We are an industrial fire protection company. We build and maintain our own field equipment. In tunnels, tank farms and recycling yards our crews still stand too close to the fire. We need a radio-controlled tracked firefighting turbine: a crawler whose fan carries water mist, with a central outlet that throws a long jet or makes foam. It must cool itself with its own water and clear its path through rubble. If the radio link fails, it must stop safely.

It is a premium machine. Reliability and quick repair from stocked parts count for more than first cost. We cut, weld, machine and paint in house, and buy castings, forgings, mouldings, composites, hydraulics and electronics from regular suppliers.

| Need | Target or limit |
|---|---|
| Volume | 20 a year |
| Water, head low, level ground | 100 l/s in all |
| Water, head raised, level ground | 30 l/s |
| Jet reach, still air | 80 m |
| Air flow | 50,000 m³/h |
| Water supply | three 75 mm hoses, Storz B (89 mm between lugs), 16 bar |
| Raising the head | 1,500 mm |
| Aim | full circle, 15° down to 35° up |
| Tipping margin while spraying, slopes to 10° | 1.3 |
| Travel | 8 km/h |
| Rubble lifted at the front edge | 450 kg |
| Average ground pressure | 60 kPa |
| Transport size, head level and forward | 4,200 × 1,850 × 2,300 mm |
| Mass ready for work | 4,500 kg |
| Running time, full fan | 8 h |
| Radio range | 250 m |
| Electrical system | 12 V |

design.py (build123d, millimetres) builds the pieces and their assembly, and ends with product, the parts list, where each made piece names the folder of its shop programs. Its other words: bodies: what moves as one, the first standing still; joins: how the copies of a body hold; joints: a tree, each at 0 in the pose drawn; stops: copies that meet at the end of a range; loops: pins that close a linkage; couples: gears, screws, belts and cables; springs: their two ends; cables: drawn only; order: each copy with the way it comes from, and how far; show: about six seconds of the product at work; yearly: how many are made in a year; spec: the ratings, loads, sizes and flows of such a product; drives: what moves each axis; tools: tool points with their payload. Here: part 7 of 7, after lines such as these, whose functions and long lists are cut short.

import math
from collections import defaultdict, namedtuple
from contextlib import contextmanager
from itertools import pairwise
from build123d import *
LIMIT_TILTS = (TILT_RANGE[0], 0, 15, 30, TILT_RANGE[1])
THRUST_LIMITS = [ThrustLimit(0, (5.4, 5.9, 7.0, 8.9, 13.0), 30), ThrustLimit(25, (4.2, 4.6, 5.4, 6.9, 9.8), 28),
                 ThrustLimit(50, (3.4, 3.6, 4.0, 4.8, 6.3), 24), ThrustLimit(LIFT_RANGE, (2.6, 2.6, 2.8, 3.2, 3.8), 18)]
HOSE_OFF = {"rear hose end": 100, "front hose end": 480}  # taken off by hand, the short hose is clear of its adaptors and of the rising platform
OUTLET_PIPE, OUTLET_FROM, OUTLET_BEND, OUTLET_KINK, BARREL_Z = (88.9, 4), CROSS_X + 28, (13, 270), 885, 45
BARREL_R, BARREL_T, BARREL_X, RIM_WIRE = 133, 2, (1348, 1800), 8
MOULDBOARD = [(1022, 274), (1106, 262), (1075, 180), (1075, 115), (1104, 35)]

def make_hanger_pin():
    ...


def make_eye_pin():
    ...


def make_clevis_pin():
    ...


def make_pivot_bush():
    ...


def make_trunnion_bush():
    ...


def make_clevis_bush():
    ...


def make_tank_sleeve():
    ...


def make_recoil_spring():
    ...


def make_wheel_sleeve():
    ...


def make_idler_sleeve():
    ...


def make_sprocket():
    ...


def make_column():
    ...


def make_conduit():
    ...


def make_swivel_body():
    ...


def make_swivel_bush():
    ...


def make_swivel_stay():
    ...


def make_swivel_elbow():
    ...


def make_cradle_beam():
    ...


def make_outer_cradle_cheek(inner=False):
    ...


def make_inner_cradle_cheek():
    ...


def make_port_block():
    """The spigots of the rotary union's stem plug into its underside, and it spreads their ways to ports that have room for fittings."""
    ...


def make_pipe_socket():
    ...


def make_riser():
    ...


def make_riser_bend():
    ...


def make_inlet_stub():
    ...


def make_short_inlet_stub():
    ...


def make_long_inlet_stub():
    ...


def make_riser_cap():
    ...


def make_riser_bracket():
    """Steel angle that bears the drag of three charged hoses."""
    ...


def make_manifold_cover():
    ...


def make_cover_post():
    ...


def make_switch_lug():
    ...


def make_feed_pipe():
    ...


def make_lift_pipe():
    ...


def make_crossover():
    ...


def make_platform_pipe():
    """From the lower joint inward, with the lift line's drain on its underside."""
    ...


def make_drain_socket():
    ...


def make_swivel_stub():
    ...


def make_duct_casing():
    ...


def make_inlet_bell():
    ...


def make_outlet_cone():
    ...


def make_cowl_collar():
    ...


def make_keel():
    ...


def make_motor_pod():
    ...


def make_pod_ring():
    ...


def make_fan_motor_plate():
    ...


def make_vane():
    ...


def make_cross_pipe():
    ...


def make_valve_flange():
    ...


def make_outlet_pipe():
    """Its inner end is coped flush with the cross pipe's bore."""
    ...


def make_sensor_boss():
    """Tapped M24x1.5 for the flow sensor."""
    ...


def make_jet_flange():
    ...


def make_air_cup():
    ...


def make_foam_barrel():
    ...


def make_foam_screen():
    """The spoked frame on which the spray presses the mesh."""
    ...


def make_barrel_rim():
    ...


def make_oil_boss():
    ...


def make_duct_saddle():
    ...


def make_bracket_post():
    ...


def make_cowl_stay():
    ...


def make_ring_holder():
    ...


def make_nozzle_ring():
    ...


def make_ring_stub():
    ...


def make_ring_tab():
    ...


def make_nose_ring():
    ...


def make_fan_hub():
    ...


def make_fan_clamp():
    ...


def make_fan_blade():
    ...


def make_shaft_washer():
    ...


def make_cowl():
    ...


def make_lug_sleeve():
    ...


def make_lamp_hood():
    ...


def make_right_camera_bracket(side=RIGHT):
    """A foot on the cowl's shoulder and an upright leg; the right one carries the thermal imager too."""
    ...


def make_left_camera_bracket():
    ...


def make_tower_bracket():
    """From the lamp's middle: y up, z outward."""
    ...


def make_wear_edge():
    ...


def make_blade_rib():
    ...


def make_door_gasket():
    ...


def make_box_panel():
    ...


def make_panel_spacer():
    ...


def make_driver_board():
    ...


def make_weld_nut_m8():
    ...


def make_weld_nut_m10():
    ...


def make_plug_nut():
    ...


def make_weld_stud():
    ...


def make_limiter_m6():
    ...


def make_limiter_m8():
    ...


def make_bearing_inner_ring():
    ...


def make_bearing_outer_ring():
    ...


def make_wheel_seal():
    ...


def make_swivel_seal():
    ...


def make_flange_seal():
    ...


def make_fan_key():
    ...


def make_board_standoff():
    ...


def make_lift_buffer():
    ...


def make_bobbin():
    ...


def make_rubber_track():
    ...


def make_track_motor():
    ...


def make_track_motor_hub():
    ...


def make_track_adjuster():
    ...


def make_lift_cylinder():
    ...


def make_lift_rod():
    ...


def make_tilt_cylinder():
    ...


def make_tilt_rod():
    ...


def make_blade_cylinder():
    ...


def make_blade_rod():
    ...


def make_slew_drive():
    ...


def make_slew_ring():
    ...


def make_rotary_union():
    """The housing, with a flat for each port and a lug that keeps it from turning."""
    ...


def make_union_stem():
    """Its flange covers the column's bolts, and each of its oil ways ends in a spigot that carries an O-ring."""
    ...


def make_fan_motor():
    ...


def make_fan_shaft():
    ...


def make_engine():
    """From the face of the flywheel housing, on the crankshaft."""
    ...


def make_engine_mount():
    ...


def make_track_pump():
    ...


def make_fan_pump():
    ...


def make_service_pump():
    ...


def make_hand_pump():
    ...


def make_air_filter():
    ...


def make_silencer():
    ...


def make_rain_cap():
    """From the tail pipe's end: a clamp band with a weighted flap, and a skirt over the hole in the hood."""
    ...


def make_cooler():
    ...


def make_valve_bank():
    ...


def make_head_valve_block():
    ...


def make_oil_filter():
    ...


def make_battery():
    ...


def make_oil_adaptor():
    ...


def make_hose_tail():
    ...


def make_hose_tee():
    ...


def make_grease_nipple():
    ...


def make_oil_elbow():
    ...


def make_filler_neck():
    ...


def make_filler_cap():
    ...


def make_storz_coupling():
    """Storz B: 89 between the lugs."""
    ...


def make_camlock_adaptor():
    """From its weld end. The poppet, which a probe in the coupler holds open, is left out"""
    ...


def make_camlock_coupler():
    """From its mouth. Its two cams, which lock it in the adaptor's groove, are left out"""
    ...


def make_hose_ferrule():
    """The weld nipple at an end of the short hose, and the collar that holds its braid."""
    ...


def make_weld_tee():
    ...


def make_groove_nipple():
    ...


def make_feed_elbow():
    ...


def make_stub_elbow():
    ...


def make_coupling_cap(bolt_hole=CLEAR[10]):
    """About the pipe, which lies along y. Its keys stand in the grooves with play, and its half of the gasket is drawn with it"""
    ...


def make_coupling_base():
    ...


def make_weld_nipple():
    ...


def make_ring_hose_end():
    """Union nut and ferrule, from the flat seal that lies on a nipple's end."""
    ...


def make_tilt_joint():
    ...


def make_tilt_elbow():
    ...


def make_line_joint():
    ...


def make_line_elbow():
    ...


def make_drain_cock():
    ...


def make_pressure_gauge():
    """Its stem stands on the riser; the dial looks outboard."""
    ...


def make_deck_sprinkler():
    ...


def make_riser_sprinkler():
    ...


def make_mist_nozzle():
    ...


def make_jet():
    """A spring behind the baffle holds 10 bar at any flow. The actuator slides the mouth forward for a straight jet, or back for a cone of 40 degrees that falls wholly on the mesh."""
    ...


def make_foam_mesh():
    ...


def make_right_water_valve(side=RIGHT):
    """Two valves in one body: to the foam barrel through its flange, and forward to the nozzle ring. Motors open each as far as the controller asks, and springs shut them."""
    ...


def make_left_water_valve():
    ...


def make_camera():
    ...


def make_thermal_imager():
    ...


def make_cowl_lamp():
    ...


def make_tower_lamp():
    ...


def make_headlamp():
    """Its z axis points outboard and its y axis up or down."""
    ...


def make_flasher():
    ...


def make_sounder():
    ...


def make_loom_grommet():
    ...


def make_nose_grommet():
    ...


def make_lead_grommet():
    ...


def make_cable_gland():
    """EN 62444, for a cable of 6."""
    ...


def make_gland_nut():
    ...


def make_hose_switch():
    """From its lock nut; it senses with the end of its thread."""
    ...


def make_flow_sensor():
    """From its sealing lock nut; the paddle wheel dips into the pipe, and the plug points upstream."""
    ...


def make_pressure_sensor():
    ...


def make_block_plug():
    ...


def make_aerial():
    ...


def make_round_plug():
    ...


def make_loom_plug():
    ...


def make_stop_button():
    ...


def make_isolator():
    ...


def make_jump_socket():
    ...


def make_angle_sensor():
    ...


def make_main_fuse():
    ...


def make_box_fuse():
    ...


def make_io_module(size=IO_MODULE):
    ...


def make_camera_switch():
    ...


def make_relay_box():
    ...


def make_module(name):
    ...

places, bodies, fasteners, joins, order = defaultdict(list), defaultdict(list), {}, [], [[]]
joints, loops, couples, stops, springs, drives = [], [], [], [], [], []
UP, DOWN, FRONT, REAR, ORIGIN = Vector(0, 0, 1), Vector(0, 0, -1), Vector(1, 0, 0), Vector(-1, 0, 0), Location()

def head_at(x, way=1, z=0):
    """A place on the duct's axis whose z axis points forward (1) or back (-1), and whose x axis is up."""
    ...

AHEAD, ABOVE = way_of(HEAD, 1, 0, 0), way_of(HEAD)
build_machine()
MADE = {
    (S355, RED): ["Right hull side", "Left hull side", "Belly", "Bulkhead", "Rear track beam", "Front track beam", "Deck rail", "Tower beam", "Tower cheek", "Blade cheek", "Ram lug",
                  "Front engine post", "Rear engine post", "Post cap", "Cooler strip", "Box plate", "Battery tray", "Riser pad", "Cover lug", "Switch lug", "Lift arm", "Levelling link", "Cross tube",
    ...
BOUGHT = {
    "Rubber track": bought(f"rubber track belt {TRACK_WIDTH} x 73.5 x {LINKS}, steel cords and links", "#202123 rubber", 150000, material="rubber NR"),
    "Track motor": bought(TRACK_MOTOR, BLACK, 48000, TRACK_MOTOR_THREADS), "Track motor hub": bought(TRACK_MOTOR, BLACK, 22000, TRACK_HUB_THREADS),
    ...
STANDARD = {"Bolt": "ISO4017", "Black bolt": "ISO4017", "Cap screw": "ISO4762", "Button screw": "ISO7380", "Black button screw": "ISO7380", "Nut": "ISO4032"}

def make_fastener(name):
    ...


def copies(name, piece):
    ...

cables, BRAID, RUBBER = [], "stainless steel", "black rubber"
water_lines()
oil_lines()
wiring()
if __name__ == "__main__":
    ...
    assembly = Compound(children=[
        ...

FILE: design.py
        *copies("Hanger pin", make_hanger_pin()),  # Hanger pin
        *copies("Eye pin", make_eye_pin()),  # Eye pin
        *copies("Clevis pin", make_clevis_pin()),  # Clevis pin
        *copies("Sprocket", make_sprocket()),  # Sprocket
        *copies("Wear edge", make_wear_edge()),  # Wear edge
        *copies("Recoil spring", make_recoil_spring()),  # Recoil spring
        *copies("Pivot bush", make_pivot_bush()),  # Pivot bush
        *copies("Clevis bush", make_clevis_bush()),  # Clevis bush
        *copies("Swivel bush", make_swivel_bush()),  # Swivel bush
        *copies("Swivel body", make_swivel_body()),  # Swivel body
        *copies("Swivel elbow", make_swivel_elbow()),  # Swivel elbow
        *copies("Swivel stay", make_swivel_stay()),  # Swivel stay
        *copies("Riser", make_riser()),  # Riser
        *copies("Riser bend", make_riser_bend()),  # Riser bend
        *copies("Riser cap", make_riser_cap()),  # Riser cap
        *copies("Inlet stub", make_inlet_stub()),  # Inlet stub
        *copies("Riser bracket", make_riser_bracket()),  # Riser bracket
        *copies("Nozzle ring", make_nozzle_ring()),  # Nozzle ring
        *copies("Ring stub", make_ring_stub()),  # Ring stub
        *copies("Ring tab", make_ring_tab()),  # Ring tab
        *copies("Jet", make_jet()),  # Jet
        *copies("Air cup", make_air_cup()),  # Air cup
        *copies("Foam barrel", make_foam_barrel()),  # Foam barrel

        *copies("Foam screen", make_foam_screen()),  # Foam screen
        *copies("Barrel rim", make_barrel_rim()),  # Barrel rim
        *copies("Shaft washer", make_shaft_washer()),  # Shaft washer
        *copies("Right camera bracket", make_right_camera_bracket()),  # Right camera bracket
        *copies("Left camera bracket", make_left_camera_bracket()),  # Left camera bracket
        *copies("Tower bracket", make_tower_bracket()),  # Tower bracket
        *copies("Pipe socket", make_pipe_socket()),  # Pipe socket
        *copies("Lug sleeve", make_lug_sleeve()),  # Lug sleeve
        *copies("Wheel sleeve", make_wheel_sleeve()),  # Wheel sleeve
        *copies("Idler sleeve", make_idler_sleeve()),  # Idler sleeve
        *copies("Feed pipe", make_feed_pipe()),  # Feed pipe
        *copies("Lift pipe", make_lift_pipe()),  # Lift pipe
        *copies("Platform pipe", make_platform_pipe()),  # Platform pipe
        *copies("Swivel stub", make_swivel_stub()),  # Swivel stub
        *copies("Column", make_column()),  # Column
        *copies("Cradle beam", make_cradle_beam()),  # Cradle beam
        *copies("Inner cradle cheek", make_inner_cradle_cheek()),  # Inner cradle cheek
        *copies("Outer cradle cheek", make_outer_cradle_cheek()),  # Outer cradle cheek
        *copies("Conduit", make_conduit()),  # Conduit
        *copies("Duct casing", make_duct_casing()),  # Duct casing
        *copies("Inlet bell", make_inlet_bell()),  # Inlet bell
        *copies("Outlet cone", make_outlet_cone()),  # Outlet cone
        *copies("Keel", make_keel()),  # Keel
        *copies("Vane", make_vane()),  # Vane
        *copies("Duct saddle", make_duct_saddle()),  # Duct saddle
        *copies("Ring holder", make_ring_holder()),  # Ring holder
        *copies("Lamp hood", make_lamp_hood()),  # Lamp hood
        *copies("Motor pod", make_motor_pod()),  # Motor pod
        *copies("Pod ring", make_pod_ring()),  # Pod ring
        *copies("Cross pipe", make_cross_pipe()),  # Cross pipe
        *copies("Valve flange", make_valve_flange()),  # Valve flange
        *copies("Jet flange", make_jet_flange()),  # Jet flange
        *copies("Sensor boss", make_sensor_boss()),  # Sensor boss
        *copies("Oil boss", make_oil_boss()),  # Oil boss
        *copies("Bracket post", make_bracket_post()),  # Bracket post
        *copies("Cowl stay", make_cowl_stay()),  # Cowl stay
        *copies("Outlet pipe", make_outlet_pipe()),  # Outlet pipe
        *copies("Cowl collar", make_cowl_collar()),  # Cowl collar
        *copies("Nose ring", make_nose_ring()),  # Nose ring
        *copies("Manifold cover", make_manifold_cover()),  # Manifold cover
        *copies("Fan hub", make_fan_hub()),  # Fan hub
        *copies("Fan clamp", make_fan_clamp()),  # Fan clamp
        *copies("Fan motor plate", make_fan_motor_plate()),  # Fan motor plate
        *copies("Box panel", make_box_panel()),  # Box panel
        *copies("Panel spacer", make_panel_spacer()),  # Panel spacer
        *copies("Fan blade", make_fan_blade()),  # Fan blade
        *copies("Cowl", make_cowl()),  # Cowl
        *copies("Door gasket", make_door_gasket()),  # Door gasket
        *copies("Driver board", make_driver_board()),  # Driver board
        *copies("Tank sleeve", make_tank_sleeve()),  # Tank sleeve
        *copies("Switch lug", make_switch_lug()),  # Switch lug
        *copies("Drain socket", make_drain_socket()),  # Drain socket
        *copies("Blade rib", make_blade_rib()),  # Blade rib
        *copies("Port block", make_port_block()),  # Port block
        *copies("Short inlet stub", make_short_inlet_stub()),  # Short inlet stub
        *copies("Long inlet stub", make_long_inlet_stub()),  # Long inlet stub
        *copies("Crossover", make_crossover()),  # Crossover
        *copies("Cover post", make_cover_post()),  # Cover post
        *copies("Rubber track", make_rubber_track()),  # Rubber track
        *copies("Track motor", make_track_motor()),  # Track motor
        *copies("Track motor hub", make_track_motor_hub()),  # Track motor hub
        *copies("Track adjuster", make_track_adjuster()),  # Track adjuster
        *copies("Bearing inner ring", make_bearing_inner_ring()),  # Bearing inner ring
        *copies("Bearing outer ring", make_bearing_outer_ring()),  # Bearing outer ring
        *copies("Wheel seal", make_wheel_seal()),  # Wheel seal
        *copies("Lift cylinder", make_lift_cylinder()),  # Lift cylinder
        *copies("Lift rod", make_lift_rod()),  # Lift rod
        *copies("Tilt cylinder", make_tilt_cylinder()),  # Tilt cylinder
        *copies("Tilt rod", make_tilt_rod()),  # Tilt rod
        *copies("Blade cylinder", make_blade_cylinder()),  # Blade cylinder
        *copies("Blade rod", make_blade_rod()),  # Blade rod
        *copies("Lift buffer", make_lift_buffer()),  # Lift buffer
        *copies("Slew drive", make_slew_drive()),  # Slew drive
        *copies("Slew ring", make_slew_ring()),  # Slew ring
        *copies("Rotary union", make_rotary_union()),  # Rotary union
        *copies("Union stem", make_union_stem()),  # Union stem
        *copies("Bobbin", make_bobbin()),  # Bobbin
        *copies("Swivel seal", make_swivel_seal()),  # Swivel seal
        *copies("Flange seal", make_flange_seal()),  # Flange seal
        *copies("Weld nut M8", make_weld_nut_m8()),  # Weld nut M8
        *copies("Weld nut M10", make_weld_nut_m10()),  # Weld nut M10
        *copies("Limiter M6", make_limiter_m6()),  # Limiter M6
        *copies("Limiter M8", make_limiter_m8()),  # Limiter M8
        *copies("Plug nut", make_plug_nut()),  # Plug nut
        *copies("Grease nipple", make_grease_nipple()),  # Grease nipple
        *copies("Main fuse", make_main_fuse()),  # Main fuse
        *copies("Box fuse", make_box_fuse()),  # Box fuse
        *copies("Fan motor", make_fan_motor()),  # Fan motor
        *copies("Fan shaft", make_fan_shaft()),  # Fan shaft
        *copies("Fan key", make_fan_key()),  # Fan key
        *copies("Engine", make_engine()),  # Engine
        *copies("Engine mount", make_engine_mount()),  # Engine mount
        *copies("Track pump", make_track_pump()),  # Track pump
        *copies("Fan pump", make_fan_pump()),  # Fan pump
        *copies("Service pump", make_service_pump()),  # Service pump
        *copies("Air filter", make_air_filter()),  # Air filter
        *copies("Silencer", make_silencer()),  # Silencer
        *copies("Rain cap", make_rain_cap()),  # Rain cap
        *copies("Hand pump", make_hand_pump()),  # Hand pump
        *copies("Cooler", make_cooler()),  # Cooler
        *copies("Oil filter", make_oil_filter()),  # Oil filter
        *copies("Valve bank", make_valve_bank()),  # Valve bank
        *copies("Head valve block", make_head_valve_block()),  # Head valve block
        *copies("Battery", make_battery()),  # Battery
        *copies("Oil adaptor", make_oil_adaptor()),  # Oil adaptor
        *copies("Oil elbow", make_oil_elbow()),  # Oil elbow
        *copies("Hose tail", make_hose_tail()),  # Hose tail
        *copies("Tilt joint", make_tilt_joint()),  # Tilt joint
        *copies("Tilt elbow", make_tilt_elbow()),  # Tilt elbow
        *copies("Line joint", make_line_joint()),  # Line joint
        *copies("Line elbow", make_line_elbow()),  # Line elbow
        *copies("Filler neck", make_filler_neck()),  # Filler neck
        *copies("Filler cap", make_filler_cap()),  # Filler cap
        *copies("Storz coupling", make_storz_coupling()),  # Storz coupling
        *copies("Drain cock", make_drain_cock()),  # Drain cock
        *copies("Pressure gauge", make_pressure_gauge()),  # Pressure gauge
        *copies("Deck sprinkler", make_deck_sprinkler()),  # Deck sprinkler
        *copies("Riser sprinkler", make_riser_sprinkler()),  # Riser sprinkler
        *copies("Mist nozzle", make_mist_nozzle()),  # Mist nozzle
        *copies("Foam mesh", make_foam_mesh()),  # Foam mesh
        *copies("Right water valve", make_right_water_valve()),  # Right water valve
        *copies("Left water valve", make_left_water_valve()),  # Left water valve
        *copies("Camera", make_camera()),  # Camera
        *copies("Thermal imager", make_thermal_imager()),  # Thermal imager
        *copies("Cowl lamp", make_cowl_lamp()),  # Cowl lamp
        *copies("Tower lamp", make_tower_lamp()),  # Tower lamp
        *copies("Headlamp", make_headlamp()),  # Headlamp
        *copies("Flasher", make_flasher()),  # Flasher
        *copies("Sounder", make_sounder()),  # Sounder
        *copies("Loom grommet", make_loom_grommet()),  # Loom grommet
        *copies("Nose grommet", make_nose_grommet()),  # Nose grommet
        *copies("Lead grommet", make_lead_grommet()),  # Lead grommet
        *copies("Aerial", make_aerial()),  # Aerial
        *copies("Round plug", make_round_plug()),  # Round plug
        *copies("Loom plug", make_loom_plug()),  # Loom plug
        *copies("Stop button", make_stop_button()),  # Stop button
        *copies("Isolator", make_isolator()),  # Isolator
        *copies("Angle sensor", make_angle_sensor()),  # Angle sensor
        *copies("Jump socket", make_jump_socket()),  # Jump socket
        *copies("Relay box", make_relay_box()),  # Relay box
        *copies("Camera switch", make_camera_switch()),  # Camera switch
        *copies("IO module", make_io_module()),  # IO module
        *copies("Controller", make_module("Controller")),  # Controller
        *copies("Receiver", make_module("Receiver")),  # Receiver
        *copies("Video transmitter", make_module("Video transmitter")),  # Video transmitter
        *copies("Safety relay", make_module("Safety relay")),  # Safety relay
        *copies("Board standoff", make_board_standoff()),  # Board standoff
        *copies("Groove nipple", make_groove_nipple()),  # Groove nipple
        *copies("Weld stud", make_weld_stud()),  # Weld stud
        *copies("Camlock adaptor", make_camlock_adaptor()),  # Camlock adaptor
        *copies("Camlock coupler", make_camlock_coupler()),  # Camlock coupler
        *copies("Hose ferrule", make_hose_ferrule()),  # Hose ferrule
        *copies("Stub elbow", make_stub_elbow()),  # Stub elbow
        *copies("Hose tee", make_hose_tee()),  # Hose tee
        *copies("Block plug", make_block_plug()),  # Block plug
        *copies("Weld nipple", make_weld_nipple()),  # Weld nipple
        *copies("Ring hose end", make_ring_hose_end()),  # Ring hose end
        *copies("Trunnion bush", make_trunnion_bush()),  # Trunnion bush
        *copies("Weld tee", make_weld_tee()),  # Weld tee
        *copies("Hose switch", make_hose_switch()),  # Hose switch
        *copies("Flow sensor", make_flow_sensor()),  # Flow sensor
        *copies("Pressure sensor", make_pressure_sensor()),  # Pressure sensor
        *copies("Feed elbow", make_feed_elbow()),  # Feed elbow
        *copies("Coupling base", make_coupling_base()),  # Coupling base
        *copies("Coupling cap", make_coupling_cap()),  # Coupling cap
        *copies("Cable gland", make_cable_gland()),  # Cable gland
        *copies("Gland nut", make_gland_nut()),  # Gland nut
        *copies("Black bolt M16x20", make_fastener("Black bolt M16x20")),  # Black bolt M16x20
        *copies("Bolt M8x12", make_fastener("Bolt M8x12")),  # Bolt M8x12
        *copies("Bolt M10x16", make_fastener("Bolt M10x16")),  # Bolt M10x16
        *copies("Bolt M16x40", make_fastener("Bolt M16x40")),  # Bolt M16x40
        *copies("Nut M20", make_fastener("Nut M20")),  # Nut M20
        *copies("Black bolt M16x40", make_fastener("Black bolt M16x40")),  # Black bolt M16x40
        *copies("Bolt M16x35", make_fastener("Bolt M16x35")),  # Bolt M16x35
        *copies("Black bolt M16x50", make_fastener("Black bolt M16x50")),  # Black bolt M16x50
        *copies("Bolt M8x20", make_fastener("Bolt M8x20")),  # Bolt M8x20
        *copies("Cap screw M6x12", make_fastener("Cap screw M6x12")),  # Cap screw M6x12
        *copies("Cap screw M12x35", make_fastener("Cap screw M12x35")),  # Cap screw M12x35
        *copies("Bolt M10x20", make_fastener("Bolt M10x20")),  # Bolt M10x20
        *copies("Bolt M12x30", make_fastener("Bolt M12x30")),  # Bolt M12x30
        *copies("Bolt M12x20", make_fastener("Bolt M12x20")),  # Bolt M12x20
        *copies("Bolt M8x16", make_fastener("Bolt M8x16")),  # Bolt M8x16
        *copies("Nut M10", make_fastener("Nut M10")),  # Nut M10
        *copies("Button screw M6x12", make_fastener("Button screw M6x12")),  # Button screw M6x12
        *copies("Bolt M10x30", make_fastener("Bolt M10x30")),  # Bolt M10x30
        *copies("Bolt M6x12", make_fastener("Bolt M6x12")),  # Bolt M6x12
        *copies("Cap screw M5x12", make_fastener("Cap screw M5x12")),  # Cap screw M5x12
        *copies("Black bolt M10x16", make_fastener("Black bolt M10x16")),  # Black bolt M10x16
        *copies("Black bolt M12x35", make_fastener("Black bolt M12x35")),  # Black bolt M12x35
        *copies("Nut M12", make_fastener("Nut M12")),  # Nut M12
        *copies("Bolt M16x45", make_fastener("Bolt M16x45")),  # Bolt M16x45
        *copies("Bolt M10x25", make_fastener("Bolt M10x25")),  # Bolt M10x25
        *copies("Bolt M8x30", make_fastener("Bolt M8x30")),  # Bolt M8x30
        *copies("Bolt M6x16", make_fastener("Bolt M6x16")),  # Bolt M6x16
        *copies("Nut M6", make_fastener("Nut M6")),  # Nut M6
        *copies("Bolt M10x12", make_fastener("Bolt M10x12")),  # Bolt M10x12
        *copies("Button screw M6x16", make_fastener("Button screw M6x16")),  # Button screw M6x16
        *copies("Button screw M8x16", make_fastener("Button screw M8x16")),  # Button screw M8x16
        *copies("Black bolt M12x25", make_fastener("Black bolt M12x25")),  # Black bolt M12x25
        *copies("Bolt M8x60", make_fastener("Bolt M8x60")),  # Bolt M8x60
        *copies("Cap screw M3x6", make_fastener("Cap screw M3x6")),  # Cap screw M3x6
        *copies("Button screw M6x8", make_fastener("Button screw M6x8")),  # Button screw M6x8
        *copies("Button screw M10x16", make_fastener("Button screw M10x16")),  # Button screw M10x16
        *copies("Black button screw M10x16", make_fastener("Black button screw M10x16")),  # Black button screw M10x16
        *copies("Black bolt M16x45", make_fastener("Black bolt M16x45")),  # Black bolt M16x45
    ])

# A range is all that its joint can do. On the lift line the head has its whole tilt at every slew, but for the towers: there, with the platform down, the controller keeps it
# at -10 or more beyond 90 degrees of slew, and beyond 130 at 5 or more to the left and 15 or more to the right. While the hose switch sees the short hose, it also blocks the lift,
# The full jet needs the short hose, and so the platform down. Against tipping, the controller takes the thrust from the flow sensor, the ring's pressure sensor and the fan pump's setting,
# and its limit from the lift and tilt sensors and its own inclinometer. It opens the water valves and runs the fan only up to that limit, and a move that lowers the limit waits
# until they have followed. Where the limit is nothing, the lift only lowers; if one of these sensors fails, the valves shut and the fan stops.
product = {
    "name": "Tracked firefighting turbine",
    "yearly": 20,
    "pieces": {
        **{name: {"folder": name.lower().replace(" ", "_"), "material": material, "finish": finish} for (material, finish), names in MADE.items() for name in names},
        **BOUGHT,
        **{name: {"bought": f"{STANDARD[kind]} {name.split()[-1]}", "finish": "blackened steel" if "Black" in kind else "zinc steel"} for name, (kind, _, _) in fasteners.items()},
    },
    "bodies": bodies,
    "joins": joins,
    "joints": joints,
    "stops": stops,
    "loops": loops,
    "couples": couples,
    "springs": springs,
    "drives": drives,
    "cables": cables,
    "tools": [{"on": "Foam barrel-1", "at": tuple(head_at(BARREL_X[1], z=BARREL_Z).position), "payload_kg": 15},  # the water in the head
              {"on": "Wear edge-1", "at": (MOULDBOARD[-1][0], 0, MOULDBOARD[-1][1]), "payload_kg": 450}],
    "order": order[0],
    "show": [{"move": {"blade": 20, "right track": 360, "left track": 360}, "seconds": 1},
             {"move": {"slew": -50, "tilt": 25, "fan": 720}, "seconds": 1.2},
             {"move": {"slew": 0, "tilt": 0, "fan": 1080, **HOSE_OFF}, "seconds": 1},
             {"move": {"lift": 70, "blade": 0, "fan": 1440}, "seconds": 1.4},
             {"move": {"slew": 90, "tilt": 28, "fan": 2160}, "seconds": 1.2},
             {"move": {"slew": -60, "tilt": -25, "fan": 2880}, "seconds": 1.2}],
    "spec": {"grams": 3900000, "size": [None, 1650, 2200], "volts": 12,
             "thrust_limits": [{"tilts": LIMIT_TILTS, **limit._asdict()} for limit in THRUST_LIMITS],
             "loads": [{"on": "Jet-1", "newtons": 5700, "way": tuple(-AHEAD)},  # the reaction of 100 l/s at 16 bar
                       {"on": "Wear edge-1", "newtons": 38000, "way": tuple(REAR)},  # the full pull of both tracks
                       *({"in": f"{name}-1", "bar": 16} for name in ("Riser", "Swivel body", "Cradle beam", "Cross pipe", "Nozzle ring"))]},
}
